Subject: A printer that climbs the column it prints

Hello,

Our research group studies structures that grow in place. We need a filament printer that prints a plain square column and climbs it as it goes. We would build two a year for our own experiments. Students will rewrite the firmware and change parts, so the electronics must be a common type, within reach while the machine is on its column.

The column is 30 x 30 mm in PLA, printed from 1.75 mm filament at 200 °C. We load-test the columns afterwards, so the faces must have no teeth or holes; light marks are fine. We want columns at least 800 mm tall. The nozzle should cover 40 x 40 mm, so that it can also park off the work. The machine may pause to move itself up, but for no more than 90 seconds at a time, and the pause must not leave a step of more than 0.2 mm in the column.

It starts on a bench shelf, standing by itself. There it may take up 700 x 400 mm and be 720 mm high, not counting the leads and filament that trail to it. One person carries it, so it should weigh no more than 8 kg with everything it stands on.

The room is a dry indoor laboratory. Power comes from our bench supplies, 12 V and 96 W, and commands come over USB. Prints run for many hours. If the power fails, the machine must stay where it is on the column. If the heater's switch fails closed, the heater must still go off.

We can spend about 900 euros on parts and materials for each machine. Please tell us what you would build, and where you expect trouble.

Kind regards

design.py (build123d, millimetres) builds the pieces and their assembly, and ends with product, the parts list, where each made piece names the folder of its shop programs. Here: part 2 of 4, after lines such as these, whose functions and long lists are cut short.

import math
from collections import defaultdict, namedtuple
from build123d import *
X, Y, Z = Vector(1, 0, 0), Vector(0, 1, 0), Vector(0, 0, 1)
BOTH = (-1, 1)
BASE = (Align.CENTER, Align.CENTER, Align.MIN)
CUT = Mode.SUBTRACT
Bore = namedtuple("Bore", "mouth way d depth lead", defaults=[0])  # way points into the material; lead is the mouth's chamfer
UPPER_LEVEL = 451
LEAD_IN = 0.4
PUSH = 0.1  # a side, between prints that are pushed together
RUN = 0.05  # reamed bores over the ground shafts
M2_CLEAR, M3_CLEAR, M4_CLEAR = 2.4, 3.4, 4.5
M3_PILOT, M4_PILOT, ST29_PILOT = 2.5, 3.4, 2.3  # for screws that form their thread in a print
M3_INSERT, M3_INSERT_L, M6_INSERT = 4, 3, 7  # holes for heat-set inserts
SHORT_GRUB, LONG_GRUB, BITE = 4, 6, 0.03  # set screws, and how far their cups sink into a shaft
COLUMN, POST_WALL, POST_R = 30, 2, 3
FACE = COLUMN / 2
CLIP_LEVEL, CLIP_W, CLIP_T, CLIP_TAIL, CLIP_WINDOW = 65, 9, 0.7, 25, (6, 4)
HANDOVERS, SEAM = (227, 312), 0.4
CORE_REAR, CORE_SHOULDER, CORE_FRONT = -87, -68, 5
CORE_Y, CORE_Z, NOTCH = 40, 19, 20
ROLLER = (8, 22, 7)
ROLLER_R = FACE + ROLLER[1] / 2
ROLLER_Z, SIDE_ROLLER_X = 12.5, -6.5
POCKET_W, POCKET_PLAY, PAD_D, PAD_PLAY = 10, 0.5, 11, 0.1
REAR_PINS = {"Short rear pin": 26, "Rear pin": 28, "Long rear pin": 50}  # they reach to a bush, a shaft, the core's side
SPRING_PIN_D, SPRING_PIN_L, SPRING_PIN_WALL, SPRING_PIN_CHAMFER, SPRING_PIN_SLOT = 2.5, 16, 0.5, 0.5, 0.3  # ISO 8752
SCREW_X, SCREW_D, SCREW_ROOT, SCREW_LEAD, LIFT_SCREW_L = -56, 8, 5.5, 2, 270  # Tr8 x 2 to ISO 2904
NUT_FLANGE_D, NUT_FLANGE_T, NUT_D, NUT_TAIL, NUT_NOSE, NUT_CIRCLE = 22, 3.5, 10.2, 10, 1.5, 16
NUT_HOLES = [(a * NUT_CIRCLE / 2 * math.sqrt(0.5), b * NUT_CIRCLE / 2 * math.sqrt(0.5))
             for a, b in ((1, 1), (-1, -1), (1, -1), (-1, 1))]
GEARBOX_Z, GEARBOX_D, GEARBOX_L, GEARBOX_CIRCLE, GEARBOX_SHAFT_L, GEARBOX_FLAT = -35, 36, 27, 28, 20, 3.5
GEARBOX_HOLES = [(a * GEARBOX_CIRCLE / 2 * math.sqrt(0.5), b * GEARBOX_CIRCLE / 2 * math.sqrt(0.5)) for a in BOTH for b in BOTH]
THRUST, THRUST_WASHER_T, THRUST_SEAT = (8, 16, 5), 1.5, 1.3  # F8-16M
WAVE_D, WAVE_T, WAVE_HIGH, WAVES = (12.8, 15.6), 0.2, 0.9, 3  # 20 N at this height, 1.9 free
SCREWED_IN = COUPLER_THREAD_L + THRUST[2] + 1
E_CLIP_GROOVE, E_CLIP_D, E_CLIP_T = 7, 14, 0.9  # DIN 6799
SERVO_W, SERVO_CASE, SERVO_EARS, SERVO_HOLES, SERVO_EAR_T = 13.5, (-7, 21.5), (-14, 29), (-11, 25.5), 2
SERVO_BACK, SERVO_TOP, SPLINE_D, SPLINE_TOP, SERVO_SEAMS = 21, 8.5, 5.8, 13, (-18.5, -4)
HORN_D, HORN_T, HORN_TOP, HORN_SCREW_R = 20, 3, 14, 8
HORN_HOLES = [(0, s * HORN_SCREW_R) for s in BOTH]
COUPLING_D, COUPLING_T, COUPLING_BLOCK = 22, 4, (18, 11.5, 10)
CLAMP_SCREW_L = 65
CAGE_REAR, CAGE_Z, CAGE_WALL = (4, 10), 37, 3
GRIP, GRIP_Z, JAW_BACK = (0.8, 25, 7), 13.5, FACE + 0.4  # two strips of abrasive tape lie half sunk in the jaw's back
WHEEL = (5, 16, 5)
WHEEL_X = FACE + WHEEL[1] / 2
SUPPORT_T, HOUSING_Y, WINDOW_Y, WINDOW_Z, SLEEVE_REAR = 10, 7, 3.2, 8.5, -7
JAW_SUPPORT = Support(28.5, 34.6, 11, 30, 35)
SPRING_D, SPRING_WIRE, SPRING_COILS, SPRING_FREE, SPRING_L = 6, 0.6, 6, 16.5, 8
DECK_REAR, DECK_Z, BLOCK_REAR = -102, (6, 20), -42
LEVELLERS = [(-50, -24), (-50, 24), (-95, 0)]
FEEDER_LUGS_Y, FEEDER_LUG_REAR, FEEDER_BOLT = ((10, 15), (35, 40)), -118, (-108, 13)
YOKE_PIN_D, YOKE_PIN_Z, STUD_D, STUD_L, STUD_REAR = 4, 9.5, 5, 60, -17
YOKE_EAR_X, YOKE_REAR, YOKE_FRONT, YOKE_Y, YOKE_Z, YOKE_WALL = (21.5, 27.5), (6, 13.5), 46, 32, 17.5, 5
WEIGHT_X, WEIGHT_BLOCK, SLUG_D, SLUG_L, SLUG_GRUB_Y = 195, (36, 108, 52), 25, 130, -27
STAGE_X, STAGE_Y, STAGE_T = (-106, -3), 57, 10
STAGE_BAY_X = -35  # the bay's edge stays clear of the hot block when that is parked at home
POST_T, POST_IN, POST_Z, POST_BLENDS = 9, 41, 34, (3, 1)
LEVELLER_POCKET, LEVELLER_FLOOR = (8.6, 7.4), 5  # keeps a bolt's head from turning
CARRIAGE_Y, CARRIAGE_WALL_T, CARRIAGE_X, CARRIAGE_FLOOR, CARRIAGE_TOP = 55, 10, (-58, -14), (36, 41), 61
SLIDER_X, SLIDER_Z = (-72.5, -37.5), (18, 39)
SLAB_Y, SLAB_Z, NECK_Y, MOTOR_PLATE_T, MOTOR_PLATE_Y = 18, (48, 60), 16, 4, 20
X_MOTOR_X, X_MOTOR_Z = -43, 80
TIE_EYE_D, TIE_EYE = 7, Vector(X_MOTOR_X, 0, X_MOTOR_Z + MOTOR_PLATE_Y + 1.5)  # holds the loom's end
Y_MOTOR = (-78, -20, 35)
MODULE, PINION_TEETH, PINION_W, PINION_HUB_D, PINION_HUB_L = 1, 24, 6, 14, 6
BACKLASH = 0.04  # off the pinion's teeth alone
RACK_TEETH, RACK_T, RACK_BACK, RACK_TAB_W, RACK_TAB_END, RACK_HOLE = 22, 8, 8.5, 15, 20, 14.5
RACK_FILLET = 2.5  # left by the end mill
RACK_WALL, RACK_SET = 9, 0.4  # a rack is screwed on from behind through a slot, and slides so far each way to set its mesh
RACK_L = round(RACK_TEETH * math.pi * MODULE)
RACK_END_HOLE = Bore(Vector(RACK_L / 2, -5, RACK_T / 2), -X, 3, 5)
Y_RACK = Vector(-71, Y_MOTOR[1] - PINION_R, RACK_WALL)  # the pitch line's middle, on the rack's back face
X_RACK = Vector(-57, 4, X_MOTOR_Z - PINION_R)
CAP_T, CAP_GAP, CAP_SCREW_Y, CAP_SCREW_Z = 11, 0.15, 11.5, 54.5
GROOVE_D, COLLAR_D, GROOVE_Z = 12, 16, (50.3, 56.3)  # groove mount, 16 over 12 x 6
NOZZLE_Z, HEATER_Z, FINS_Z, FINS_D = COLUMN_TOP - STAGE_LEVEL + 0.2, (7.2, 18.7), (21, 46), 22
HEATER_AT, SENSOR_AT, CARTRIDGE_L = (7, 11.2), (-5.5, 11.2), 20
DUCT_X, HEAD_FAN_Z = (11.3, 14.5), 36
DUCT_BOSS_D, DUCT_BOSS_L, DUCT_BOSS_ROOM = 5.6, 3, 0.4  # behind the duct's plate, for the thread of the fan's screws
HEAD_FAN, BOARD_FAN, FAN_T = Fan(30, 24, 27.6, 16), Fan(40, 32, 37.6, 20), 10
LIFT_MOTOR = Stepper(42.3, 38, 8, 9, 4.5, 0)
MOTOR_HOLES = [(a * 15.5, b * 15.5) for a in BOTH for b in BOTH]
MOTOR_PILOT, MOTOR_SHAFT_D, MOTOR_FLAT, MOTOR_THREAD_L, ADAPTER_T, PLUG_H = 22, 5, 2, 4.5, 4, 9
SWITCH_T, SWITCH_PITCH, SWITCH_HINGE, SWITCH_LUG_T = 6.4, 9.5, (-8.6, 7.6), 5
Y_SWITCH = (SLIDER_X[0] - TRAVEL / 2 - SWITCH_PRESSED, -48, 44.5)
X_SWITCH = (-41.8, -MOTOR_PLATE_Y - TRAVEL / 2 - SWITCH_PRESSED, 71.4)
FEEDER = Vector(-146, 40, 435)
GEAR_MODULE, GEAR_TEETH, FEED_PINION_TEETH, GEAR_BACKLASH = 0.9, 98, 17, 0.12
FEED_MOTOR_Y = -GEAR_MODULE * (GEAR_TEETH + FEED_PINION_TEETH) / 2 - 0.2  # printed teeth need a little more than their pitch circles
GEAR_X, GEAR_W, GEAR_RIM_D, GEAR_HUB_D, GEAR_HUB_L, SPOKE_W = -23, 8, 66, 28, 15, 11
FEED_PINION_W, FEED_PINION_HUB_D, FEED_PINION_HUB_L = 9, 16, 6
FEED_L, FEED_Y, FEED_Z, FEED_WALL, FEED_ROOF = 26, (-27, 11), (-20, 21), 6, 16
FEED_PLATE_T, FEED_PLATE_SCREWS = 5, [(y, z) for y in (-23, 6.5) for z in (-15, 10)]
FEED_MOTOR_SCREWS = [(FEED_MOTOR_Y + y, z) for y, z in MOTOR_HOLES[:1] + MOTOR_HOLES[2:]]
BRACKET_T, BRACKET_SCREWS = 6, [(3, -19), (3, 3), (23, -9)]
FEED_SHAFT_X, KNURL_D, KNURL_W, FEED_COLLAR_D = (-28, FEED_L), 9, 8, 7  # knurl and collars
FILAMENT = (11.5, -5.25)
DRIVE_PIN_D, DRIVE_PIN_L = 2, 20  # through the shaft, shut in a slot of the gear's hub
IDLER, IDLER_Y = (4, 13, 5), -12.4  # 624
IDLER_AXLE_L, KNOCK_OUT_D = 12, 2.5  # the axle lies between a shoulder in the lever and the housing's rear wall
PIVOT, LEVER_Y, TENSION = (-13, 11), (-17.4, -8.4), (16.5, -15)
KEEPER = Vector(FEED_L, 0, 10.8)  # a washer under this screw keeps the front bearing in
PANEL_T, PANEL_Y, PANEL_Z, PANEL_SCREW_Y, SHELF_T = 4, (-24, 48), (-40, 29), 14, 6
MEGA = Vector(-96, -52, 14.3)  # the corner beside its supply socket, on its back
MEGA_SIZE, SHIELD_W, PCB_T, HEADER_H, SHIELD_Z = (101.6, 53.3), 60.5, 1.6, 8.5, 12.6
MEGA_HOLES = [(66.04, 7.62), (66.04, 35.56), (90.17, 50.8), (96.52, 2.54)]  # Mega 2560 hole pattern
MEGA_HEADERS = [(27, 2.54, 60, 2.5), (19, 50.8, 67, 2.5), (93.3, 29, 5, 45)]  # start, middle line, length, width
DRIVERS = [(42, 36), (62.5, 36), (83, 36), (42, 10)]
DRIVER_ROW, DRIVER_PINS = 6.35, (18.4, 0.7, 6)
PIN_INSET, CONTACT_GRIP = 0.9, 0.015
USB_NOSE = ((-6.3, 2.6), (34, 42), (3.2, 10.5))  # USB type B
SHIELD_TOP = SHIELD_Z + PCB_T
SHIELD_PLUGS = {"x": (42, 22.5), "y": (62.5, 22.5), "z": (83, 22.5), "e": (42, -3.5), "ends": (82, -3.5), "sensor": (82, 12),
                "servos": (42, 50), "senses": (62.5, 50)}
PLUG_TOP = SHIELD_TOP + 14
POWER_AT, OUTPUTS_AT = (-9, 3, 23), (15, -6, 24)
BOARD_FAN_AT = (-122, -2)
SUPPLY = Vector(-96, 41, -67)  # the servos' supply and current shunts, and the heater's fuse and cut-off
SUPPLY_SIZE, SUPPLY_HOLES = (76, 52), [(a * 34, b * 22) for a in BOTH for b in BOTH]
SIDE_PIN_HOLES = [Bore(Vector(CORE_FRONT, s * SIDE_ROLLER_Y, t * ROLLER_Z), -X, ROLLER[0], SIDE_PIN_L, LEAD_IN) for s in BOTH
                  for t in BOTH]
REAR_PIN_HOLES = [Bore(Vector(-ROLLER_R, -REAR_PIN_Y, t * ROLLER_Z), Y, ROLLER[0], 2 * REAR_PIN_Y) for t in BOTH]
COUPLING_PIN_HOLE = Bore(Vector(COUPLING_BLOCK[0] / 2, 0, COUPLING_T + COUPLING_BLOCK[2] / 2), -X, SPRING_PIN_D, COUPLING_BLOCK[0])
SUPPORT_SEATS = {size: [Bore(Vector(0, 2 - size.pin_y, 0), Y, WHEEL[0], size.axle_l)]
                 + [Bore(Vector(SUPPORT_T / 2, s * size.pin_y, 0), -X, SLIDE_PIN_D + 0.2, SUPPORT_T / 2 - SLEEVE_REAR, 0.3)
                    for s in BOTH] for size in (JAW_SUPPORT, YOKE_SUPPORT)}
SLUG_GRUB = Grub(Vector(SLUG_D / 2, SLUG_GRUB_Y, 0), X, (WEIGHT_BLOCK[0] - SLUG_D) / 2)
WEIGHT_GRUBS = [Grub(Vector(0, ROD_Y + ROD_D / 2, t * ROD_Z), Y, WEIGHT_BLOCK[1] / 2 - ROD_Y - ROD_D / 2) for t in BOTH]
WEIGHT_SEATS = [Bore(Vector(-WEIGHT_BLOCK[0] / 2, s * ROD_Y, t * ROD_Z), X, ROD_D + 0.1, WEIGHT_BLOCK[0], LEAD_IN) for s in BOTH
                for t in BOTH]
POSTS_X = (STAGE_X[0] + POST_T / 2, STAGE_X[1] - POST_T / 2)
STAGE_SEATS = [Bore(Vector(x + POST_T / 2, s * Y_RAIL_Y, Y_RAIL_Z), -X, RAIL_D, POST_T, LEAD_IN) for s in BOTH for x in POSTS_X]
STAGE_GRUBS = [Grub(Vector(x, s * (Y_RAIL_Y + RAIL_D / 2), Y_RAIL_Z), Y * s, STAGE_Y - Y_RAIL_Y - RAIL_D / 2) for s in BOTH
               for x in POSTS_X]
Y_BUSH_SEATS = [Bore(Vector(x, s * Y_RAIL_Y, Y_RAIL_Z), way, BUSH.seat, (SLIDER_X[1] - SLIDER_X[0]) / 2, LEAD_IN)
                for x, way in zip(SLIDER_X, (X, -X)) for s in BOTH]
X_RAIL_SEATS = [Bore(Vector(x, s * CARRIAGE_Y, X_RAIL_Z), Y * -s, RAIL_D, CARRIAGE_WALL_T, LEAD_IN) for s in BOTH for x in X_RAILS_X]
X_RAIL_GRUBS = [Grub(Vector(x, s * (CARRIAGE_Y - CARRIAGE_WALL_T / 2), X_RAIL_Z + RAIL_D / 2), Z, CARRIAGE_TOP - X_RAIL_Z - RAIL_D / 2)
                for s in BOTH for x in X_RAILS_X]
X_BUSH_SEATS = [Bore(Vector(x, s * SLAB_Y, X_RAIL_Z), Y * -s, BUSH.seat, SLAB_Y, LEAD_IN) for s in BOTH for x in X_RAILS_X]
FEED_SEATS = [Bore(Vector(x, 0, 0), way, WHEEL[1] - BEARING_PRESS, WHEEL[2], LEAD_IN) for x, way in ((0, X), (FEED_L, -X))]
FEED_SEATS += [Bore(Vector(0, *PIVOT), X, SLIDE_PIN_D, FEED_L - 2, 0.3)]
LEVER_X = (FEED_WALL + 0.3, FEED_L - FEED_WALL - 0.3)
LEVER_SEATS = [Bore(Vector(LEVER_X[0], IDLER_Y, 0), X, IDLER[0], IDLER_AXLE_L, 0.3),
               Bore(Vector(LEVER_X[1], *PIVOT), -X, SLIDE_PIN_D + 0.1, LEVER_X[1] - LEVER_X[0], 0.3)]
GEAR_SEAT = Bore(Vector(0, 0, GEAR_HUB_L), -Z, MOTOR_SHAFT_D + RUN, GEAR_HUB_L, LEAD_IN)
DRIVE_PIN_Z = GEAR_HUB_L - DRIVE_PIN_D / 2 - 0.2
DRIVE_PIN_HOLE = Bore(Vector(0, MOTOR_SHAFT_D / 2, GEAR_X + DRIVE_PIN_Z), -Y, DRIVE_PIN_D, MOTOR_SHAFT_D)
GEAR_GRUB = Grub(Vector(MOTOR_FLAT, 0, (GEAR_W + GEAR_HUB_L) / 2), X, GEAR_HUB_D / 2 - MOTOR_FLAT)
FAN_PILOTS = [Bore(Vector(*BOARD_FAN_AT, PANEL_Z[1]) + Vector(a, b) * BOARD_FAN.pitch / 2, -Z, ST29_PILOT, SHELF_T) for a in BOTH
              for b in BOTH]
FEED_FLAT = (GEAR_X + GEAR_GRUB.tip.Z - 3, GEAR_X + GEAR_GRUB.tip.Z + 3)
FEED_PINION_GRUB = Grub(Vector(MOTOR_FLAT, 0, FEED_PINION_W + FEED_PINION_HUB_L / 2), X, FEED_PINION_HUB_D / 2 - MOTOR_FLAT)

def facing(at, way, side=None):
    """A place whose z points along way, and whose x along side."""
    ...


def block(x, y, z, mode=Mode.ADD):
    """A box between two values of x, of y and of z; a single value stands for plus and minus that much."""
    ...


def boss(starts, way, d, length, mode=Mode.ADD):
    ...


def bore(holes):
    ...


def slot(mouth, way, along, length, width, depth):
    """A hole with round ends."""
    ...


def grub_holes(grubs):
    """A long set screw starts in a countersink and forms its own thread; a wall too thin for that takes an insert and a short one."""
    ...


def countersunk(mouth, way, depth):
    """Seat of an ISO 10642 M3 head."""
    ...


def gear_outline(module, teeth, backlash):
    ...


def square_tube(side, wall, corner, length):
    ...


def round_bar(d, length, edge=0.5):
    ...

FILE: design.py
def make_weight_block():
    with BuildPart() as weight:
        Box(*WEIGHT_BLOCK)
        chamfer(weight.edges(), 0.5)
        bore([Bore(Vector(0, s * WEIGHT_BLOCK[1] / 2, 0), Y * -s, SLUG_D + 0.3, WEIGHT_BLOCK[1] / 2, LEAD_IN) for s in BOTH])
        bore(WEIGHT_SEATS + grub_holes(WEIGHT_GRUBS + [SLUG_GRUB]))
    return weight.part


# XY stage

def make_stage_base():
    with BuildPart() as base:
        with BuildSketch() as plan:
            with Locations((sum(STAGE_X) / 2, 0)):
                Rectangle(STAGE_X[1] - STAGE_X[0], 2 * STAGE_Y)
            with Locations((STAGE_BAY_X, 0)):  # bay for the hot end
                Rectangle(-STAGE_BAY_X, 2 * POST_IN, align=(Align.MIN, Align.CENTER), mode=CUT)
            fillet(plan.vertices().group_by(Axis.X)[1], 8)
        extrude(amount=STAGE_T)
        chamfer(base.faces().sort_by(Axis.Z)[0].edges(), 0.8)
        for x in POSTS_X:
            for s in BOTH:
                block((x - POST_T / 2, x + POST_T / 2), (s * POST_IN, s * STAGE_Y), (STAGE_T, POST_Z))
        for x, r in zip(POSTS_X, POST_BLENDS):
            roots = base.edges().filter_by_position(Axis.Z, STAGE_T - 0.1, STAGE_T + 0.1)
            roots = roots.filter_by_position(Axis.X, max(x - POST_T, STAGE_X[0] + 1), min(x + POST_T, STAGE_X[1] - 1))
            fillet(roots.filter_by(lambda edge: POST_IN - 0.1 < abs(edge.center().Y) < STAGE_Y - 0.1), r)
        # a shallow seat for the rack, and a channel in which its tab slides
        seat = (Y_RACK.Z, STAGE_T + POST_BLENDS[0])
        block((STAGE_X[0], Y_RACK.X + RACK_L / 2 + 0.3), (-POST_IN, Y_RACK.Y + 2), seat, CUT)
        for half, reach in ((RACK_TAB_W / 2 + RACK_FILLET, RACK_BACK + RACK_FILLET), (RACK_TAB_W / 2, RACK_TAB_END)):
            block((Y_RACK.X - half - PUSH, Y_RACK.X + half + PUSH), (Y_RACK.Y - reach - RACK_SET, Y_RACK.Y), seat, CUT)
        slot(Y_RACK - Y * RACK_HOLE, -Z, Y, M3_CLEAR + 2 * RACK_SET, M3_CLEAR, RACK_WALL)
        with Locations(*[(x, y, LEVELLER_FLOOR) for x, y in LEVELLERS]):
            Box(*LEVELLER_POCKET, STAGE_T, align=BASE, mode=CUT)
        bore([Bore(Vector(x, y, 0), Z, M4_CLEAR, LEVELLER_FLOOR) for x, y in LEVELLERS])
        x, y, z = Y_SWITCH
        block((STAGE_X[0], STAGE_X[0] + POST_T), (y, y + SWITCH_LUG_T), (POST_Z, z + 9))
        bore([Bore(Vector(x, y, z + t * SWITCH_PITCH / 2), Y, M2_CLEAR, SWITCH_LUG_T) for t in BOTH])
        bore(STAGE_SEATS + grub_holes(STAGE_GRUBS))
    return base.part


def make_y_carriage():
    x, y, z = Y_MOTOR
    with BuildPart() as carriage:
        block(CARRIAGE_X, CARRIAGE_Y, CARRIAGE_FLOOR)
        for s in BOTH:
            block(CARRIAGE_X, (s * CARRIAGE_Y, s * (CARRIAGE_Y - CARRIAGE_WALL_T)), (CARRIAGE_FLOOR[0], CARRIAGE_TOP))
            block(SLIDER_X, (s * CARRIAGE_Y, s * POST_IN), SLIDER_Z)
        # shelf for the Y motor
        shelf = (z - MOTOR_PLATE_T, z)
        block((x - MOTOR_PLATE_Y, CARRIAGE_X[0]), (y - MOTOR_PLATE_Y, y + MOTOR_PLATE_Y), shelf)
        block((SLIDER_X[0], CARRIAGE_X[0]), (-POST_IN, X_RACK.Y + 10), shelf)
        block((CARRIAGE_X[0], CARRIAGE_X[0] + 7), (-POST_IN, X_RACK.Y + 10), (shelf[0], CARRIAGE_FLOOR[0]))
        bore([Bore(Vector(Y_MOTOR), -Z, MOTOR_PILOT + 0.3, MOTOR_PLATE_T, LEAD_IN)] + [countersunk((x + a, y + b, shelf[0]), Z,
                MOTOR_PLATE_T) for a, b in MOTOR_HOLES])
        # channel and back for the X rack's tab
        thick, half = (X_RACK.X, X_RACK.X + RACK_T), RACK_TAB_W / 2 + PUSH
        block(thick, (X_RACK.Y - 10, X_RACK.Y + 10), (CARRIAGE_FLOOR[1], X_RACK.Z - RACK_BACK - RACK_FILLET - RACK_SET))
        block(thick, (X_RACK.Y - half, X_RACK.Y + half), (X_RACK.Z - RACK_TAB_END - RACK_SET, X_RACK.Z), CUT)
        block((X_RACK.X - RACK_WALL, X_RACK.X), (y + MOTOR_PLATE_Y, X_RACK.Y + 10), (z, X_RACK.Z - RACK_BACK))
        slot(X_RACK - Z * RACK_HOLE, -X, Z, M3_CLEAR + 2 * RACK_SET, M3_CLEAR, RACK_WALL)
        lug = X_SWITCH[0] - SWITCH_T
        block((lug - SWITCH_LUG_T, lug), (-CARRIAGE_Y, CARRIAGE_WALL_T - CARRIAGE_Y), (CARRIAGE_TOP, X_SWITCH[2] + 9))
        bore([Bore(Vector(lug, X_SWITCH[1], X_SWITCH[2] + t * SWITCH_PITCH / 2), -X, M2_CLEAR, SWITCH_LUG_T) for t in BOTH])
        bore(Y_BUSH_SEATS + X_RAIL_SEATS + grub_holes(X_RAIL_GRUBS))
    return carriage.part


def groove_mount():
    """Seat of the hot end's groove mount, about the nozzle's axis."""
    boss([(0, 0, SLAB_Z[0])], Z, GROOVE_D, SLAB_Z[1] - SLAB_Z[0], CUT)
    boss([(0, 0, GROOVE_Z[1])], Z, COLLAR_D + 0.3, SLAB_Z[1] - GROOVE_Z[1], CUT)
    boss([(0, 0, SLAB_Z[0])], Z, COLLAR_D + 0.3, GROOVE_Z[0] + 0.2 - SLAB_Z[0], CUT)


def make_x_carriage():
    plate = (X_MOTOR_X - MOTOR_PLATE_T, X_MOTOR_X)
    with BuildPart() as carriage:
        block((plate[0], CARRIAGE_X[1]), SLAB_Y, SLAB_Z)
        block((CARRIAGE_X[1], -CAP_GAP), NECK_Y, SLAB_Z)
        block(plate, SLAB_Y, (SLAB_Z[1], X_MOTOR_Z))
        block(plate, MOTOR_PLATE_Y, (SLAB_Z[1] + 0.3, X_MOTOR_Z + MOTOR_PLATE_Y))
        fillet(carriage.edges().filter_by(Axis.X).group_by(Axis.Z)[-1], 2)
        boss([TIE_EYE], -X, TIE_EYE_D, MOTOR_PLATE_T)
        bore([Bore(Vector(X_MOTOR_X, 0, X_MOTOR_Z), -X, MOTOR_PILOT + 0.3, MOTOR_PLATE_T, LEAD_IN),
              Bore(TIE_EYE, -X, M3_CLEAR, MOTOR_PLATE_T)])
        bore([countersunk((plate[0], y, X_MOTOR_Z + z), X, MOTOR_PLATE_T) for y, z in MOTOR_HOLES])
        groove_mount()
        bore(X_BUSH_SEATS + [Bore(Vector(-CAP_GAP, s * CAP_SCREW_Y, CAP_SCREW_Z), -X, M3_PILOT, 11) for s in BOTH])
    return carriage.part


def make_hot_end_cap():
    with BuildPart() as cap:
        block((CAP_GAP, CAP_T), NECK_Y, SLAB_Z)
        groove_mount()
        bore([Bore(Vector(CAP_T, s * CAP_SCREW_Y, CAP_SCREW_Z), -X, M3_CLEAR, CAP_T) for s in BOTH])
        # room for the fan duct's upper bosses
        boss([(DUCT_X[0], s * HEAD_FAN.pitch / 2, HEAD_FAN_Z + HEAD_FAN.pitch / 2) for s in BOTH], -X,
             DUCT_BOSS_D + 2 * DUCT_BOSS_ROOM, DUCT_BOSS_L + DUCT_BOSS_ROOM, CUT)
    return cap.part


def make_rack():
    """Drawn about the middle of the pitch line, where a gap lies; the teeth point to +y."""
    pitch, slope = math.pi * MODULE, math.tan(math.radians(20))
    gap = pitch / 4
    with BuildPart() as rack:
        with BuildSketch() as outline:
            with Locations((0, MODULE)):
                Rectangle(RACK_L, RACK_BACK + MODULE, align=(Align.CENTER, Align.MAX))
            Rectangle(RACK_TAB_W, RACK_TAB_END, align=(Align.CENTER, Align.MAX))
            fillet([corner for corner in outline.vertices() if abs(corner.X) < RACK_TAB_W and abs(corner.Y + RACK_BACK) < 0.1],
                   RACK_FILLET)
            with GridLocations(pitch, 0, RACK_TEETH + 1, 1):
                Polygon(*[(s * (gap + y * slope), y)
                          for s, y in ((1, MODULE), (-1, MODULE), (-1, -1.25 * MODULE), (1, -1.25 * MODULE))], align=None, mode=CUT)
        extrude(amount=RACK_T)
        bore([Bore(Y * -RACK_HOLE, Z, 3, RACK_T), RACK_END_HOLE])
    return rack.part


def make_pinion():
    with BuildPart() as pinion:
        extrude(gear_outline(MODULE, PINION_TEETH, BACKLASH), PINION_W, dir=Z)
        boss([(0, 0, PINION_W)], Z, PINION_HUB_D, PINION_HUB_L)
        bore([Bore(Vector(0, 0, z), way, MOTOR_SHAFT_D, PINION_W, 0.3) for z, way in ((0, Z), (PINION_W + PINION_HUB_L, -Z))])
        bore([Bore(Vector(PINION_HUB_D / 2, 0, PINION_W + PINION_HUB_L / 2), -X, 3, PINION_HUB_D / 2)])
    return pinion.part


# Feeder

def make_feeder_housing():
    inside = (FEED_WALL, FEED_L - FEED_WALL)
    with BuildPart() as housing:
        block((0, FEED_L), FEED_Y, FEED_Z)
        chamfer(housing.edges().filter_by(Axis.X), 1)
        # room for the lever, which rests on its far wall
        block(inside, (FEED_Y[0], LEVER_Y[1]), (FEED_Z[0], FEED_ROOF), CUT)
        block(inside, (LEVER_Y[1], 0), IDLER[1] / 2 + 0.5, CUT)
        bore(FEED_SEATS + [Bore(Vector(), X, WHEEL[1] - 3, FEED_L), Bore(Vector(*FILAMENT, FEED_Z[0]), Z, 2.2, FEED_Z[1] - FEED_Z[0],
                                                                         1)])
        bore([Bore(Vector(TENSION[0], FEED_Y[1], TENSION[1] - 0.4), -Y, 4.2, FEED_Y[1] - LEVER_Y[1]), Bore(KEEPER, -X, ST29_PILOT, 7)])
        bore([Bore(Vector(0, y, z), X, ST29_PILOT, 9) for y, z in FEED_PLATE_SCREWS] + [Bore(Vector(x, y, FEED_Z[1]), -Z, M3_PILOT, 7)
                                                                                        for x, y in BRACKET_SCREWS])
    return housing.part


def make_idler_lever():
    with BuildPart() as lever:
        block(LEVER_X, LEVER_Y, (FEED_Z[0] + 1, PIVOT[1]))
        block(LEVER_X, (LEVER_Y[1] - 0.6, LEVER_Y[1]), (-IDLER[1] / 2, PIVOT[1]), CUT)
        boss([(LEVER_X[0], *PIVOT)], X, 8, LEVER_X[1] - LEVER_X[0])
        block(LEVER_X, (LEVER_Y[0] - 4, LEVER_Y[0]), IDLER[1] / 2 + 3)  # a back ties the cheeks behind the idler
        boss([(FILAMENT[0] - IDLER[2] / 2 - 0.5, IDLER_Y, 0)], X, IDLER[1] + 1, IDLER[2] + 1, CUT)
        block((FILAMENT[0] - IDLER[2] / 2 - 0.5, FILAMENT[0] + IDLER[2] / 2 + 0.5), (IDLER_Y, LEVER_Y[1]), IDLER[1] / 2 + 0.5, CUT)
        for s in BOTH:
            boss([(FILAMENT[0] + s * (IDLER[2] / 2 + 0.5), IDLER_Y, 0)], X * -s, 6.4, 0.5 - PAD_PLAY)
        bore(LEVER_SEATS + [Bore(Vector(TENSION[0], LEVER_Y[1], TENSION[1]), -Y, M3_PILOT, LEVER_Y[1] - LEVER_Y[0])])
        bore([LEVER_SEATS[0]._replace(d=KNOCK_OUT_D, depth=LEVER_X[1] - LEVER_X[0], lead=0)])
    return lever.part


def make_feeder_plate():
    lobe, _, upper = FEED_MOTOR_SCREWS
    with BuildPart() as plate:
        with BuildSketch(Plane.YZ):
            Polygon((lobe[0], lobe[1] - 4.5), (FEED_Y[1], FEED_Z[0]), (FEED_Y[1], 15), (upper[0] + 10, 15), (upper[0] + 5, 20),
                    (FEED_MOTOR_Y + 5, 20),
                    (FEED_MOTOR_Y + 5, lobe[1] + 4.5), (lobe[0], lobe[1] + 4.5), align=None)
            with Locations((lobe[0], lobe[1] + 0.5)):
                Circle(6)
            with Locations((FEED_MOTOR_Y, 0)):
                Circle(MOTOR_PILOT / 2 + 0.2, mode=CUT)
            Circle(WHEEL[1] / 2 - 1.5, mode=CUT)
            with Locations(*FEED_MOTOR_SCREWS, *FEED_PLATE_SCREWS):
                Circle(M3_CLEAR / 2, mode=CUT)
        extrude(amount=-FEED_PLATE_T)
    return plate.part


def make_feeder_bracket():
    top, edge = FEED_Z[1] + BRACKET_T, FEEDER_LUG_REAR - FEEDER.X - 0.5
    tongue = (FEEDER_LUGS_Y[0][1] + PUSH - FEEDER.Y, FEEDER_LUGS_Y[1][0] - PUSH - FEEDER.Y)
    with BuildPart() as bracket:
        block((-FEED_PLATE_T, edge), FEED_Y, (FEED_Z[1], top))
        fillet(bracket.edges().filter_by(Axis.Z).group_by(Axis.X)[0], 3)
        block((edge, DECK_REAR - FEEDER.X), tongue, (FEED_Z[1], UPPER_LEVEL + DECK_Z[1] - FEEDER.Z))
        block((FILAMENT[0] + 4, edge), (tongue[0], tongue[0] + 9), (top, top + 5))  # rib
        bore([Bore(Vector(FEEDER_BOLT[0], 0, UPPER_LEVEL + FEEDER_BOLT[1]) - FEEDER, Y, M4_CLEAR, CORE_Y),
              Bore(Vector(*FILAMENT, top), -Z, M6_INSERT, BRACKET_T)])
        bore([Bore(Vector(x, y, top), -Z, M3_CLEAR, BRACKET_T) for x, y in BRACKET_SCREWS])
    return bracket.part


def make_feeder_gear():
    with BuildPart() as gear:
        with BuildSketch():
            add(gear_outline(GEAR_MODULE, GEAR_TEETH, GEAR_BACKLASH))
            Circle(GEAR_RIM_D / 2, mode=CUT)
            for angle in (0, 90):
                Rectangle(GEAR_RIM_D + 2, SPOKE_W, rotation=angle)
        extrude(amount=GEAR_W)
        Cylinder(GEAR_HUB_D / 2, GEAR_HUB_L, align=BASE)
        bore([GEAR_SEAT] + grub_holes([GEAR_GRUB]))
        block(DRIVE_PIN_D / 2 + RUN, DRIVE_PIN_L / 2 + PUSH, (DRIVE_PIN_Z - DRIVE_PIN_D / 2, GEAR_HUB_L), CUT)
    return gear.part


def make_feeder_pinion():
    """Its bore has a flat like the motor's shaft, as far as that reaches."""
    high, bore_d = FEED_PINION_W + FEED_PINION_HUB_L, MOTOR_SHAFT_D + 2 * PUSH
    with BuildPart() as pinion:
        extrude(gear_outline(GEAR_MODULE, FEED_PINION_TEETH, GEAR_BACKLASH), FEED_PINION_W, dir=Z)
        boss([(0, 0, FEED_PINION_W)], Z, FEED_PINION_HUB_D, FEED_PINION_HUB_L)
        bore([Bore(Z * high, -Z, bore_d, high, LEAD_IN)])
        block((MOTOR_FLAT + PUSH, bore_d / 2), bore_d / 2, (3, high - LEAD_IN))
        bore(grub_holes([FEED_PINION_GRUB]))
    return pinion.part


def make_feeder_shaft():
    """Along z: the gear's end with its flat and pin hole, then a collar for each bearing and the knurled drive between them."""
    rear, front = FEED_SHAFT_X
    with BuildPart() as shaft:
        boss([(0, 0, rear)], Z, MOTOR_SHAFT_D, front - rear)
        chamfer(shaft.edges().filter_by(GeomType.CIRCLE), LEAD_IN)
        boss([(0, 0, WHEEL[2])], Z, FEED_COLLAR_D, FEED_L - 2 * WHEEL[2])
        boss([(0, 0, FILAMENT[0] - KNURL_W / 2)], Z, KNURL_D, KNURL_W)
        block((MOTOR_FLAT, MOTOR_SHAFT_D), MOTOR_SHAFT_D, FEED_FLAT, CUT)
        bore([DRIVE_PIN_HOLE])
    return shaft.part


# Controller bracket and servo supply

def make_board_bracket():
    back, shelf = CORE_REAR - PANEL_T, (PANEL_Z[1] - SHELF_T, PANEL_Z[1])
    (x, y), reach = BOARD_FAN_AT, BOARD_FAN.side / 2 + 2
    mega = [(back, MEGA.Y + a, MEGA.Z - b) for a, b in MEGA_HOLES]
    supply = [(back, SUPPLY.Y - a, SUPPLY.Z + b) for a, b in SUPPLY_HOLES]
    with BuildPart() as bracket:
        block((back, CORE_REAR), PANEL_Y, PANEL_Z)
        block((back, CORE_REAR), (SUPPLY.Y - SUPPLY_SIZE[0] / 2, SUPPLY.Y + SUPPLY_SIZE[0] / 2),
              (SUPPLY.Z - SUPPLY_SIZE[1] / 2, PANEL_Z[0]))
        block((x - reach, back), (y - reach, y + reach), shelf)
        boss(mega + [(back, PANEL_Y[0] + 4, MEGA.Z - b) for b in (12, 42)], -X, 6.5, back - MEGA.X)
        boss(supply, -X, 6.5, back - SUPPLY.X)
        bore([Bore(Vector(CORE_REAR, b, c), -X, ST29_PILOT, CORE_REAR - MEGA.X) for _, b, c in mega + supply])
        bore([Bore(Vector(CORE_REAR, s * PANEL_SCREW_Y, 0), -X, M3_CLEAR, PANEL_T) for s in BOTH])
        bore([Bore(Vector(x, y, shelf[0]), Z, BOARD_FAN.bore, SHELF_T)] + FAN_PILOTS)
    return bracket.part


def make_servo_supply():
    with BuildPart() as board:
        with BuildSketch():
            Rectangle(*SUPPLY_SIZE)
            with Locations(*SUPPLY_HOLES):
                Circle(1.6, mode=CUT)
        extrude(amount=PCB_T)
    return board.part


# Standard parts

def hex_socket(top, across, depth):
    with Locations((0, 0, top - depth)):
        add(extrude(Face(Wire.make_polygon([(X * across / math.sqrt(3)).rotate(Axis.Z, 60 * k) for k in range(6)])), depth, dir=Z,
                    mode=Mode.PRIVATE), mode=CUT)


def shank(d, length, tip):
    boss([(0, 0, 0)], -Z, d, length - tip[1])
    with Locations((0, 0, -length)):
        Cone(tip[0] / 2, d / 2, tip[1], align=BASE)


def cap_screw(d, length):
    with BuildPart() as screw:
        Cylinder(1.5 * d / 2 + 0.5, d, align=BASE)
        chamfer(screw.edges().sort_by(Axis.Z)[-1], 0.3)
        shank(d, length, (0.77 * d, 0.12 * d))
        hex_socket(d, d - 0.5, 0.55 * d)
    return screw.part

def pan_screw(d, length, tapping=False):
    head, high = {2: (4, 1.6), 2.5: (5, 2.1), 2.9: (5.5, 2.4), 3: (5.6, 2.4)}[d]
    with BuildPart() as screw:
        Cylinder(head / 2, high / 2, align=BASE)
        with Locations((0, 0, high / 2)):
            Cone(head / 2, 0.3 * head, high / 2, align=BASE)
        shank(d, length, (0.2 * d, 0.8 * d) if tapping else (0.77 * d, 0.12 * d))
        block(0.25 * head, 0.06 * head, (high / 2, high), CUT)
        block(0.06 * head, 0.25 * head, (high / 2, high), CUT)
    return screw.part


def countersunk_screw(length):
    with BuildPart() as screw:
        shank(3, length, (2.4, 0.3))
        with Locations((0, 0, -1.86)):
            Cone(1.5, 3.36, 1.86, align=BASE)
        hex_socket(0, 2, 1.3)
    return screw.part


def set_screw(d, length):
    with BuildPart() as screw:
        shank(d, length, (0.77 * d, 0.12 * d))
        hex_socket(0, d / 2, 0.39 * length)
    return screw.part


NUTS = {2: (4, 1.6), 3: (5.5, 2.4), 4: (7, 3.2), 5: (8, 4.7)}  # across flats, height


def hex_nut(d):
    across, high = NUTS[d]
    with BuildPart() as nut:
        with BuildSketch():
            RegularPolygon(across / 2, 6, major_radius=False)
            Circle(d / 2, mode=CUT)
        extrude(amount=high)
    return nut.part


def hex_bolt(d, length):
    with BuildPart() as bolt:
        with BuildSketch():
            RegularPolygon(NUTS[d][0] / 2, 6, major_radius=False)
        extrude(amount=0.7 * d)
        shank(d, length, (0.77 * d, 0.12 * d))
    return bolt.part


def ring(inner, outer, high):
    with BuildPart() as part:
        Cylinder(outer / 2, high, align=BASE)
        Cylinder(inner / 2, high, align=BASE, mode=CUT)
    return part.part


def inner_ring(size):
    return ring(size[0], size[0] + 0.32 * (size[1] - size[0]), size[2])


def outer_ring(size):
    """With its balls and shields."""
    inner, outer, high = size
    with BuildPart() as part:
        add(ring(inner + 0.32 * (outer - inner) + 0.2, outer, high))
        for z, way in ((0, Z), (high, -Z)):
            boss([(0, 0, z)], way, outer - 0.2 * (outer - inner), 0.3, CUT)
    return part.part


def dowel(d, length):
    return round_bar(d, length, d / 10)


def heat_set_insert(thread, d, length):
    with BuildPart() as insert:
        boss([(0, 0, 0)], -Z, d, length)
        bore([Bore(Vector(), -Z, thread, length)])
    return insert.part


def make_spring_pin():
    with BuildPart() as pin:
        boss([(0, 0, 0)], -Z, SPRING_PIN_D, SPRING_PIN_L)
        chamfer(pin.edges().filter_by(GeomType.CIRCLE), SPRING_PIN_CHAMFER, SPRING_PIN_WALL / 2)
        boss([(0, 0, 0)], -Z, SPRING_PIN_D - 2 * SPRING_PIN_WALL, SPRING_PIN_L, CUT)
        block(SPRING_PIN_SLOT / 2, (-SPRING_PIN_D, 0), (-SPRING_PIN_L, 0), CUT)
    return pin.part


def make_e_clip():
    with BuildPart() as clip:
        add(ring(E_CLIP_GROOVE, E_CLIP_D, E_CLIP_T))
        block((0, E_CLIP_D), 3, E_CLIP_T, CUT)
    return clip.part


def make_grip_strip():
    with BuildPart() as strip:
        block((0, GRIP[0]), GRIP[1] / 2, GRIP[2] / 2)
    return strip.part


def make_stud():
    with BuildPart() as stud:
        shank(STUD_D, STUD_L, (3.8, 0.6))
    return stud.part


def make_hose_clip():
    with BuildPart() as clip:
        add(square_tube(COLUMN + 2 * CLIP_T, CLIP_T, POST_R + CLIP_T, CLIP_W))
        block((-FACE - 8, -FACE - 0.3), (-FACE + 1, 2), (-1, CLIP_W + 1))  # worm housing
        fillet(clip.edges().filter_by(Axis.Y).group_by(Axis.X)[0], 3)
        with BuildSketch(Plane((-FACE - 4.8, -FACE + 1, CLIP_W / 2), z_dir=-Y)):
            RegularPolygon(3.5, 6, major_radius=False)
        extrude(amount=6)
        block((-FACE - 8 - CLIP_TAIL, -FACE - 4), (1.3, 1.3 + CLIP_T), (0, CLIP_W))  # the band's loose end
        with Locations((FACE, -FACE, CLIP_W / 2)):
            Box(2 * CLIP_WINDOW[0], 2 * CLIP_WINDOW[0], CLIP_WINDOW[1], mode=CUT)
    return clip.part


# Bought units

def lead_screw(length, start=1):
    """Rolled Tr8 x 2, threaded from end to end."""
    r, root = SCREW_D / 2, SCREW_ROOT / 2
    outline = [(0, 0), (r - 0.5, 0), (r, 0.5)]
    for z in range(start, length - SCREW_LEAD, SCREW_LEAD):
        outline += [(r, z), (root, z + 0.65), (r, z + 1.3)]
    with BuildPart() as screw:
        revolve(Plane.XZ * Face(Wire.make_polygon(outline + [(r, length - 0.5), (r - 0.5, length), (0, length)])), Axis.Z)
    return screw.part


def make_lift_screw():
    return lead_screw(LIFT_SCREW_L, SCREWED_IN)


def make_clamp_screw():
    """Its crests centre it in the coupling, and a pin through its core drives it."""
    with BuildPart() as screw:
        add(lead_screw(CLAMP_SCREW_L))
        bore([COUPLING_PIN_HOLE._replace(mouth=COUPLING_PIN_HOLE.mouth - Z * COUPLING_T)])
    return screw.part


def make_lead_nut():
    with BuildPart() as nut:
        boss([(0, 0, -NUT_TAIL)], Z, NUT_D, NUT_TAIL + NUT_FLANGE_T + NUT_NOSE)
        Cylinder(NUT_FLANGE_D / 2, NUT_FLANGE_T, align=BASE)
        bore([Bore(Vector(0, 0, -NUT_TAIL), Z, SCREW_D + 0.1, 20)] + [Bore(Vector(x, y, 0), Z, 3, NUT_FLANGE_T) for x, y in NUT_HOLES])
    return nut.part


def make_thrust_seat():
    """The washer that stands still; it lies on z = 0."""
    return ring(THRUST[0] + 0.2, THRUST[1], THRUST_WASHER_T)


def make_thrust_race():
    """The washer that turns, with the balls in their cage."""
    inner, outer, high = THRUST
    with BuildPart() as race:
        boss([Z * high], -Z, outer - 0.2, THRUST_WASHER_T)
        boss([Z * THRUST_WASHER_T], Z, outer - 1, high - 2 * THRUST_WASHER_T)
        bore([Bore(Z * high, -Z, inner, high)])
    return race.part


def make_wave_spring():
    """Its lower crests lie on z = 0."""
    rise, turns = (WAVE_HIGH - WAVE_T) / 2, [math.radians(a) for a in range(0, 360, 10)]
    with BuildPart() as spring:
        rims = [Edge.make_spline([(d / 2 * math.cos(a), d / 2 * math.sin(a), rise + rise * math.cos(WAVES * a)) for a in turns],
                                 periodic=True) for d in WAVE_D]
        extrude(Face.make_surface_from_curves(*rims), amount=WAVE_T, dir=Z)
    return spring.part


def make_servo_case():
    """z = 0 is the face of the ears that bears on the wall."""
    half = SERVO_W / 2
    with BuildPart() as case:
        block(SERVO_CASE, half, (-SERVO_BACK, SERVO_TOP))
        fillet(case.edges().filter_by(Axis.Z), 0.8)
        for z in SERVO_SEAMS:  # between the covers and the middle of the case
            with BuildSketch(Plane.XY.offset(z)), Locations((sum(SERVO_CASE) / 2, 0)):
                Rectangle(SERVO_CASE[1] - SERVO_CASE[0], SERVO_W)
                RectangleRounded(SERVO_CASE[1] - SERVO_CASE[0] - SEAM, SERVO_W - SEAM, 0.8, mode=CUT)
            extrude(amount=SEAM, mode=CUT)
        heads = [Vector(x - end * 2.2, s * (half - 2.2), -SERVO_BACK) for x, end in zip(SERVO_CASE, BOTH) for s in BOTH]
        bore([Bore(head, Z, 3, 1.2) for head in heads])
        boss([head + Z * 1.2 for head in heads], -Z, 2.4, 1)
        block(SERVO_EARS, half, (-SERVO_EAR_T, 0))
        boss([(0, 0, SERVO_TOP)], Z, 11, 1)
        boss([(SERVO_CASE[0], 0, 4 - SERVO_BACK)], -X, 4, 1)  # the lead's sleeve
        bore([Bore(Vector(x, 0, 0), -Z, 3.2, SERVO_EAR_T)
              for x in SERVO_HOLES] + [Bore(Vector(0, 0, SERVO_TOP + 1), -Z, SPLINE_D + 0.1, 7)])
    return case.part


def make_servo_output():
    with BuildPart() as output:
        boss([(0, 0, SPLINE_TOP)], -Z, SPLINE_D, 10.4)
        bore([Bore(Vector(0, 0, SPLINE_TOP), -Z, 2.5, 6)])
    return output.part


def make_servo_horn():
    with BuildPart() as horn:
        boss([(0, 0, HORN_TOP)], -Z, HORN_D, HORN_T)
        boss([(0, 0, HORN_TOP)], -Z, 9, 4)
        bore([Bore(Vector(0, 0, SPLINE_TOP), -Z, SPLINE_D, 4), Bore(Vector(0, 0, HORN_TOP), -Z, 2.7, HORN_TOP - SPLINE_TOP)])
        bore([Bore(Vector(x, y, HORN_TOP), -Z, 2, HORN_T) for x, y in HORN_HOLES])
    return horn.part


def motor_slice(size, top, thick, corner):
    with BuildPart() as part:
        block(size.side / 2, size.side / 2, (top - thick, top))
        chamfer(part.edges().filter_by(Axis.Z), corner)
    return part.part


def stepper_caps(size):
    """The flange's face lies on z = 0, the shaft points to +z and the socket to +x."""
    with BuildPart() as caps:
        add(motor_slice(size, 0, size.front, size.corner))
        add(motor_slice(size, size.rear - size.length, size.rear, size.corner))
        if size.shaft:
            Cylinder(MOTOR_PILOT / 2, 2, align=BASE)
            bore([Bore(Vector(0, 0, 2), -Z, MOTOR_SHAFT_D + 0.1, size.front + 1)] + [Bore(Vector(x, y, 0), -Z, 3, MOTOR_THREAD_L)
                                                                                     for x, y in MOTOR_HOLES])
        # the tie screws' heads and the rear bearing show in the back
        bore([Bore(Vector(x, y, -size.length), Z, 5.8, 2) for x, y in MOTOR_HOLES] + [Bore(Vector(0, 0, -size.length), Z, 8, 2)])
        boss([(x, y, 2 - size.length) for x, y in MOTOR_HOLES] + [(0, 0, 2 - size.length)], -Z, 4.6, 1.6)
    return caps.part


def stepper_stator(size):
    return motor_slice(size, -size.front, size.length - size.front - size.rear, size.corner + 2)


def stepper_plug(size):
    """Six-way keyed socket on the rear cap, with its plug."""
    with BuildPart() as plug:
        block((size.side / 2, size.side / 2 + PLUG_H - 3), 8, (0.5 - size.length, size.rear - 0.5 - size.length))
        block((size.side / 2, size.side / 2 + PLUG_H), 6.5, (2 - size.length, 7 - size.length))
    return plug.part


def motor_shaft(d, flat, low, high):
    with BuildPart() as shaft:
        boss([(0, 0, low)], Z, d, high - low)
        chamfer(shaft.edges().sort_by(Axis.Z)[-1], 0.3)
        block((flat, d), d, (4, high), CUT)
    return shaft.part


def stepper_shaft(size):
    return motor_shaft(MOTOR_SHAFT_D, MOTOR_FLAT, 1.1 - size.front, size.shaft)


def make_gearbox():
    with BuildPart() as gearbox:
        boss([(0, 0, 0)], -Z, GEARBOX_D, GEARBOX_L)
        add(motor_slice(LIFT_MOTOR, -GEARBOX_L, ADAPTER_T, LIFT_MOTOR.corner))
        Cylinder(MOTOR_PILOT / 2, 2, align=BASE)
        bore([Bore(Vector(0, 0, 2), -Z, SCREW_D + 0.1, 14)] + [Bore(Vector(x, y, 0), -Z, 3, 8) for x, y in GEARBOX_HOLES])
    return gearbox.part


def make_switch_case():
    """A broad side lies on z = 0, midway between the holes; the lever is at +y."""
    with BuildPart() as case:
        block(9.9, (-2.9, 7.3), (0, SWITCH_T))
        chamfer(case.edges().filter_by(Axis.Z), 0.4)
        bore([Bore(Vector(t * SWITCH_PITCH / 2, 0, 0), Z, 2.35, SWITCH_T) for t in BOTH])
        block((-4, -1), (4.5, 7.3), (2.15, 4.25), CUT)  # the plunger's guide
        boss([(*SWITCH_HINGE, 1.3)], Z, 1.3, 3.8, CUT)
    return case.part


def make_switch_lever():
    with BuildPart() as lever:
        with Locations(Location((*SWITCH_HINGE, SWITCH_T / 2), (0, 0, 12.5))):
            Cylinder(0.6, 3.6)
            Box(16, 0.3, 3.6, align=(Align.MIN, Align.CENTER, Align.CENTER))
        boss([(-2.5, 6.3, SWITCH_T / 2)], Y, 2, 2.55)
    return lever.part


def make_switch_tags():
    with BuildPart() as tags:
        with Locations(*[(x, -6.1, SWITCH_T / 2) for x in (-8, 0.8, 8)]):
            Box(0.5, 6.4, 3.2)
    return tags.part


def make_heat_sink():
    with BuildPart() as sink:
        boss([(0, 0, FINS_Z[0])], Z, 9, SLAB_Z[1] - FINS_Z[0])
        boss([(0, 0, FINS_Z[0] + 2.4 * k) for k in range(11)], Z, FINS_D, 1)
        boss([(0, 0, GROOVE_Z[0])], -Z, COLLAR_D, 3)
        boss([(0, 0, GROOVE_Z[0])], Z, GROOVE_D, GROOVE_Z[1] - GROOVE_Z[0])
        boss([(0, 0, GROOVE_Z[1])], Z, COLLAR_D, SLAB_Z[1] - GROOVE_Z[1])
        # the M6 port, and under it the funnel and bore of the unit's own liner
        bore([Bore(Z * SLAB_Z[1], -Z, 6, 6), Bore(Z * (SLAB_Z[1] - 6), -Z, 2, SLAB_Z[1], 1), Bore(Z * FINS_Z[0], Z, 7, 14)])
    return sink.part


def make_heat_break():
    with BuildPart() as tube:
        boss([(0, 0, FINS_Z[0])], Z, 7, 14)
        boss([(0, 0, HEATER_Z[1])], Z, 3, FINS_Z[0] - HEATER_Z[1])
        boss([(0, 0, HEATER_Z[1])], -Z, 6, 5)
        bore([Bore(Vector(), Z, 2, SLAB_Z[1])])
    return tube.part


def make_heater_block():
    with BuildPart() as heater:
        block((-8, 12), 8, HEATER_Z)
        block((HEATER_AT[0], 12), 8, (HEATER_AT[1] - 0.5, HEATER_AT[1] + 0.5), CUT)  # the slit that clamps the cartridge
        bore([Bore(Vector(0, 0, HEATER_Z[0]), Z, 6, 12), Bore(Vector(HEATER_AT[0], 8, HEATER_AT[1]), -Y, 6, 16),
              Bore(Vector(SENSOR_AT[0], 8, SENSOR_AT[1]), -Y, 3, 14)])
    return heater.part


def make_nozzle():
    with BuildPart() as nozzle:
        with Locations((0, 0, NOZZLE_Z)):
            Cone(0.5, 2, 2, align=BASE)
        with BuildSketch(Plane.XY.offset(NOZZLE_Z + 2)):
            RegularPolygon(3.5, 6, major_radius=False)
        extrude(amount=HEATER_Z[0] - NOZZLE_Z - 2)
        boss([(0, 0, HEATER_Z[0])], Z, 6, HEATER_Z[1] - 5 - HEATER_Z[0])
        bore([Bore(Vector(0, 0, NOZZLE_Z), Z, 0.4, 2), Bore(Vector(0, 0, NOZZLE_Z + 2), Z, 2, 12)])
    return nozzle.part


def fan_holes(size):
    return [(a * size.pitch / 2, b * size.pitch / 2) for a in BOTH for b in BOTH]


def make_fan_duct():
    half = HEAD_FAN.side / 2
    with BuildPart() as duct:
        with BuildSketch(Plane.XY.offset(FINS_Z[0])):
            Polygon((-9, -FINS_D / 2 - 2), (0, -half), (DUCT_X[0], -half), (DUCT_X[0], half), (0, half), (-9, FINS_D / 2 + 2),
                    align=None)
            Rectangle(3 * FINS_D, FINS_D, mode=CUT)
        extrude(amount=FINS_Z[1] - FINS_Z[0])
        block(DUCT_X, half, (HEAD_FAN_Z - half, HEAD_FAN_Z + half))
        boss([(DUCT_X[0], y, HEAD_FAN_Z + z) for y, z in fan_holes(HEAD_FAN)], -X, DUCT_BOSS_D, DUCT_BOSS_L)
        bore([Bore(Vector(DUCT_X[1], 0, HEAD_FAN_Z), -X, HEAD_FAN.bore - 2, DUCT_X[1] - DUCT_X[0])])
        bore([Bore(Vector(DUCT_X[1], y, HEAD_FAN_Z + z), -X, ST29_PILOT, DUCT_X[1] - DUCT_X[0] + DUCT_BOSS_L)
              for y, z in fan_holes(HEAD_FAN)])
    return duct.part


def make_fitting_body():
    with BuildPart() as body:
        with BuildSketch():
            RegularPolygon(6, 6, major_radius=False)
        extrude(amount=7)
        Cylinder(5.9, 11, align=BASE)
        shank(6, 5, (4.8, 0.6))
        bore([Bore(Vector(0, 0, 11), -Z, d, depth) for d, depth in ((8, 4), (6.2, 10), (3, 16))])
    return body.part


def make_fitting_collar():
    with BuildPart() as collar:
        boss([(0, 0, 7)], Z, 8, 5)
        boss([(0, 0, 12)], Z, 13, 1.6)
        bore([Bore(Vector(), Z, 6.2, 14)])
    return collar.part


def fan_frame(size):
    """The outlet lies on z = 0."""
    with BuildPart() as frame:
        with BuildSketch():
            RectangleRounded(size.side, size.side, 2.5)
            Circle(size.bore / 2, mode=CUT)
            with Locations(*fan_holes(size)):
                Circle(1.6, mode=CUT)
        extrude(amount=FAN_T)
        with BuildSketch():
            Circle(size.hub / 2)
            with PolarLocations(size.bore / 4 + 0.3, 3):
                Rectangle(size.bore / 2, 2.5)
        extrude(amount=1.8)
        Cylinder(1.5, 7, align=BASE)
    return frame.part


def fan_rotor(size):
    with BuildPart() as rotor:
        with PolarLocations(size.bore / 4 + size.hub / 4 - 1, 7):
            with Locations((0, 0, 5.8)):
                Box((size.bore - size.hub) / 2 - 0.6, 7.5, 0.6, rotation=(45, 0, 0))
        boss([(0, 0, 2)], Z, size.hub, 7.5)
        bore([Bore(Vector(0, 0, 2), Z, 3.1, 5.1)])
    return rotor.part


def make_mega_board():
    with BuildPart() as board:
        block((0, MEGA_SIZE[0]), (0, MEGA_SIZE[1]), (0, PCB_T))
        bore([Bore(Vector(x, y, 0), Z, 3.2, PCB_T) for x, y in MEGA_HOLES + [(13.97, 2.54), (15.24, 50.8)]])
    return board.part


def header_rows(z, inset=0):
    for start, middle, length, width in MEGA_HEADERS:
        yield (start + inset, start + length - inset), (middle - width / 2 + inset, middle + width / 2 - inset), z


def make_mega_parts():
    """Sockets, processor and supply socket."""
    with BuildPart() as parts:
        for row in header_rows((PCB_T, PCB_T + HEADER_H)):
            block(*row)
        for row in header_rows((PCB_T + 2, PCB_T + HEADER_H), PIN_INSET + CONTACT_GRIP):
            block(*row, CUT)
        block((45, 59), (21, 35), (PCB_T, PCB_T + 1.2))
        block((-1.8, 12), (3.3, 12.3), (PCB_T, PCB_T + 10.5))
        boss([(-1.8, 7.8, PCB_T + 6)], X, 6.3, 10, CUT)
    return parts.part


def make_usb_socket():
    with BuildPart() as socket:
        block((-6.3, 10), (32, 44), (PCB_T, PCB_T + 10.5))
        block(*USB_NOSE[:2], (USB_NOSE[2][0] + CONTACT_GRIP, USB_NOSE[2][1] - CONTACT_GRIP), CUT)
    return socket.part


def make_usb_plug():
    with BuildPart() as plug:
        block((-32, -6.3), (31, 45), (PCB_T - 0.5, PCB_T + 11))
        fillet(plug.edges().filter_by(Axis.X), 2.5)
        boss([(-32, 38, PCB_T + 5.25)], -X, 7, 8)
        block(*USB_NOSE)
    return plug.part


def make_shield_board():
    with BuildPart() as board:
        block((0, MEGA_SIZE[0]), (MEGA_SIZE[1] - SHIELD_W, MEGA_SIZE[1]), (SHIELD_Z, SHIELD_TOP))
    return board.part


def make_shield_parts():
    """Pins below; driver sockets, plugs and power transistors above."""
    with BuildPart() as parts:
        for row in [*header_rows((PCB_T + HEADER_H, SHIELD_Z)), *header_rows((PCB_T + 2.5, SHIELD_Z), PIN_INSET)]:
            block(*row)
        with Locations(*[(x, y + s * DRIVER_ROW, SHIELD_TOP) for x, y in DRIVERS for s in BOTH]):
            Box(20.3, 2.5, HEADER_H, align=BASE)
            with Locations((0, 0, 2)):
                Box(DRIVER_PINS[0], DRIVER_PINS[1] - 2 * CONTACT_GRIP, HEADER_H - 2, align=BASE, mode=CUT)
        with Locations(*[(x, y, SHIELD_TOP) for x, y in SHIELD_PLUGS.values()]):
            Box(12, 4, PLUG_TOP - SHIELD_TOP, align=BASE)
        with Locations(*[(26, y, SHIELD_TOP) for y in (-2, 8, 18)]):
            Box(8, 4.5, 17, align=BASE)
    return parts.part


def terminal(x, y, high, ways):
    with BuildPart() as part:
        block(x, y, (SHIELD_TOP, SHIELD_TOP + high))
        bore([Bore(Vector(x[1] - 4, y[0] + (k + 0.5) * (y[1] - y[0]) / ways, SHIELD_TOP + high), -Z, 3.2, 3) for k in range(ways)])
    return part.part


def make_power_terminal():
    return terminal((POWER_AT[0], 10), POWER_AT[1:], 15, 4)


def make_output_terminal():
    return terminal((OUTPUTS_AT[0] - 4, OUTPUTS_AT[0] + 4), OUTPUTS_AT[1:], 10, 6)


def make_shield_fuses():
    with BuildPart() as fuses:
        with Locations((2, -4.5, SHIELD_TOP), (2, -0.5, SHIELD_TOP)):
            Box(12, 2.5, 16, align=BASE)
    return fuses.part


def make_driver():
    with BuildPart() as driver:
        block(10, 7.6, (0, PCB_T))
        with Locations(*[(0, s * DRIVER_ROW, -DRIVER_PINS[2]) for s in BOTH]):
            Box(*DRIVER_PINS, align=BASE)
    return driver.part


def make_driver_sink():
    with BuildPart() as sink:
        block(4.5, 4.5, (PCB_T, PCB_T + 6))
        with GridLocations(2, 0, 4, 1), Locations((0, 0, PCB_T + 2)):
            Box(1, 9, 4, align=BASE, mode=CUT)
    return sink.part


# Putting it together: each function places its copies, notes how they are held and move, and returns its steps

PLACES, BODIES = defaultdict(list), defaultdict(list, {"stand": []})
JOINS, JOINTS, COUPLES, FOLLOWERS, SPRINGS, STOPS, DRIVES = [], [], [], [], [], [], []


def place(piece, body, *places):
    """Adds copies of a piece to a body, and gives their names."""
    first = len(PLACES[piece]) + 1
    PLACES[piece] += places
    names = [f"{piece}-{first + k}" for k in range(len(places))]
    BODIES[body] += names
    return names


def copies(piece, shape):
    return [where * shape for where in PLACES[piece]]


def put(names, way=None, travel=20):
    return {"put": names, "from": way, "travel": travel} if way else {"put": names}


def fit_group(name, steps, way, travel):
    return [{"group": name, "steps": steps}, put([f"@{name}"], way, travel)]


def join(names, to, how="press"):
    JOINS.extend([name, to, how] for name in names)


def joint(name, kind, on, at, axis, **words):
    """A joint, named after the body that it moves."""
    JOINTS.append({"name": name, "type": kind, "on": on, "moves": words.pop("moves", name), "at": at, "axis": axis, **words})


def way_of(where):
    """The z of a place."""
    return Plane(where).z_dir


def fit(piece, body, places, travel=20):
    """Steps for copies that each come along their own z: screws, nuts and set screws. Those that come one way share a step."""
    ways = defaultdict(list)
    for name, where in zip(place(piece, body, *places), places):
        ways[tuple(round(v, 4) for v in way_of(where))].append(name)
    return [put(names, way, travel) for way, names in ways.items()]


def fit_inserts(body, frame, grubs, host):
    """Inserts for the short set screws."""
    steps = fit("Insert M3", body, [frame * facing(tip + way * wall, way) for tip, way, wall in grubs if wall <= SHORT_GRUB], 8)
    join([name for step in steps for name in step["put"]], host)
    return steps


def fit_grubs(body, frame, grubs):
    steps = []
    for piece, length, thick in (("Short set screw", SHORT_GRUB, False), ("Long set screw", LONG_GRUB, True)):
        steps += fit(piece, body, [frame * facing(grub.tip + grub.way * (length - BITE), grub.way)
                                   for grub in grubs if (grub.wall > SHORT_GRUB) == thick], 14)
    return steps


def fit_into(piece, body, frame, holes, travel, host=None, side=None, how="press"):
    """Bushes are pressed or glued into their holes; pins are pushed in, and a later piece shuts them in."""
    names = place(piece, body, *[frame * facing(hole.mouth, hole.way, side) for hole in holes])
    if host:
        join(names, host, how)
    ways = defaultdict(list)
    for name, hole in zip(names, holes):
        ways[tuple(-hole.way)].append(name)
    return [put(some, way, travel) for way, some in ways.items()]


def fit_tube_fitting(body, where):
    fitting, collar = place("Tube fitting", body, where) + place("Tube fitting collar", body, where)
    join([collar], fitting)
    return put([fitting, collar], Z, 50)


def free_bearing(size, kind, body, centre, axis):
    """A bearing that is a wheel: the inner ring stays with the body and the outer ring turns."""
    where = facing(centre - axis * size[2] / 2, axis)
    name = f"{kind.lower()} {len(PLACES[kind + ' inner ring']) + 1}"
    joint(name, "hinge", body, centre, axis)
    return place(f"{kind} inner ring", body, where) + place(f"{kind} outer ring", name, where)


def build_rollers(body, level, rear_pins):
    frame, steps = Pos(0, 0, level), []
    for hole in SIDE_PIN_HOLES:
        centre = Vector(SIDE_ROLLER_X, hole.mouth.Y, level + hole.mouth.Z)
        steps.append(put(free_bearing(ROLLER, "Roller", body, centre, hole.way), Z * math.copysign(1, hole.mouth.Z), 45))
    steps += fit_into("Side pin", body, frame, SIDE_PIN_HOLES, 25)
    for piece, hole in zip(rear_pins, REAR_PIN_HOLES):
        steps.append(put(free_bearing(ROLLER, "Roller", body, Vector(-ROLLER_R, 0, level + hole.mouth.Z), Y), X, 45))
        steps += fit_into(piece, body, frame, [hole._replace(mouth=hole.mouth + Y * (hole.depth - REAR_PINS[piece]))], 55)
    return steps


def build_switch(name, body, where, lug_side, pressed_by):
    """An end switch on its lug, which lies against the case's z = 0 side (-1) or its other side (1)."""
    case, tags, lever = place("Switch case", body, where) + place("Switch tags", body, where) + place("Switch lever", name, where)
    joint(name, "hinge", body, (where * Pos(*SWITCH_HINGE, SWITCH_T / 2)).position, -way_of(where), range=[0, 10.5])
    FOLLOWERS.append({"joint": name, "between": [lever, pressed_by], "toward": -1})
    low, high = (0, SWITCH_T + SWITCH_LUG_T) if lug_side > 0 else (-SWITCH_LUG_T, SWITCH_T)
    ends = [(high, Z), (low, -Z)] if name != "x switch" else [(low, -Z), (high, Z)]
    screws, nuts = ([where * facing((t * SWITCH_PITCH / 2, 0, z), way) for t in BOTH] for z, way in ends)
    return [put([case, tags, lever], Z, 30), *fit("Switch screw", body, screws, 16), *fit("Nut M2", body, nuts, 4)]


def build_wheels(size, kind, body, level, pin_holes, grubs, column):
    """Two sprung wheel supports in a jaw or in the yoke; column is the length that they run on."""
    frame, steps = Pos(0, 0, level), []
    for t in BOTH:
        name, centre = f"{body} support {1 if t < 0 else 2}".replace("frame", "yoke"), Vector(WHEEL_X, 0, level + t * size.level)
        support, = place(f"{kind} support", name, Pos(centre))
        inner, outer = free_bearing(WHEEL, "Wheel", name, centre, Y)
        axle = fit_into(f"{kind} axle", name, Pos(centre), SUPPORT_SEATS[size][:1], 45)
        seat = (CAGE_REAR if size is JAW_SUPPORT else YOKE_REAR)[1]
        joint(name, "slide", body, centre, X, range=[round(seat - WHEEL_X - SLEEVE_REAR, 1), 0])
        FOLLOWERS.append({"joint": name, "between": [outer, column], "toward": -1})
        feet = [centre + Vector(SUPPORT_T / 2, s * size.pin_y, 0) for s in BOTH]
        springs = place("Spring", body, *[facing(foot, X) for foot in feet])
        SPRINGS.extend({"copy": spring, "from": [name, foot], "to": [body, foot + X * SPRING_L]}
                       for spring, foot in zip(springs, feet))
        steps += fit_group(name, [put([support]), put([inner, outer], X, 20), *axle], Z * t, 30) + [put(springs, Z * t, 20)]
    pins = place("Slide pin", body, *[frame * facing(hole.mouth, hole.way) for hole in pin_holes])
    return steps + [put(pins, X, 45), *fit_grubs(body, frame, grubs)]
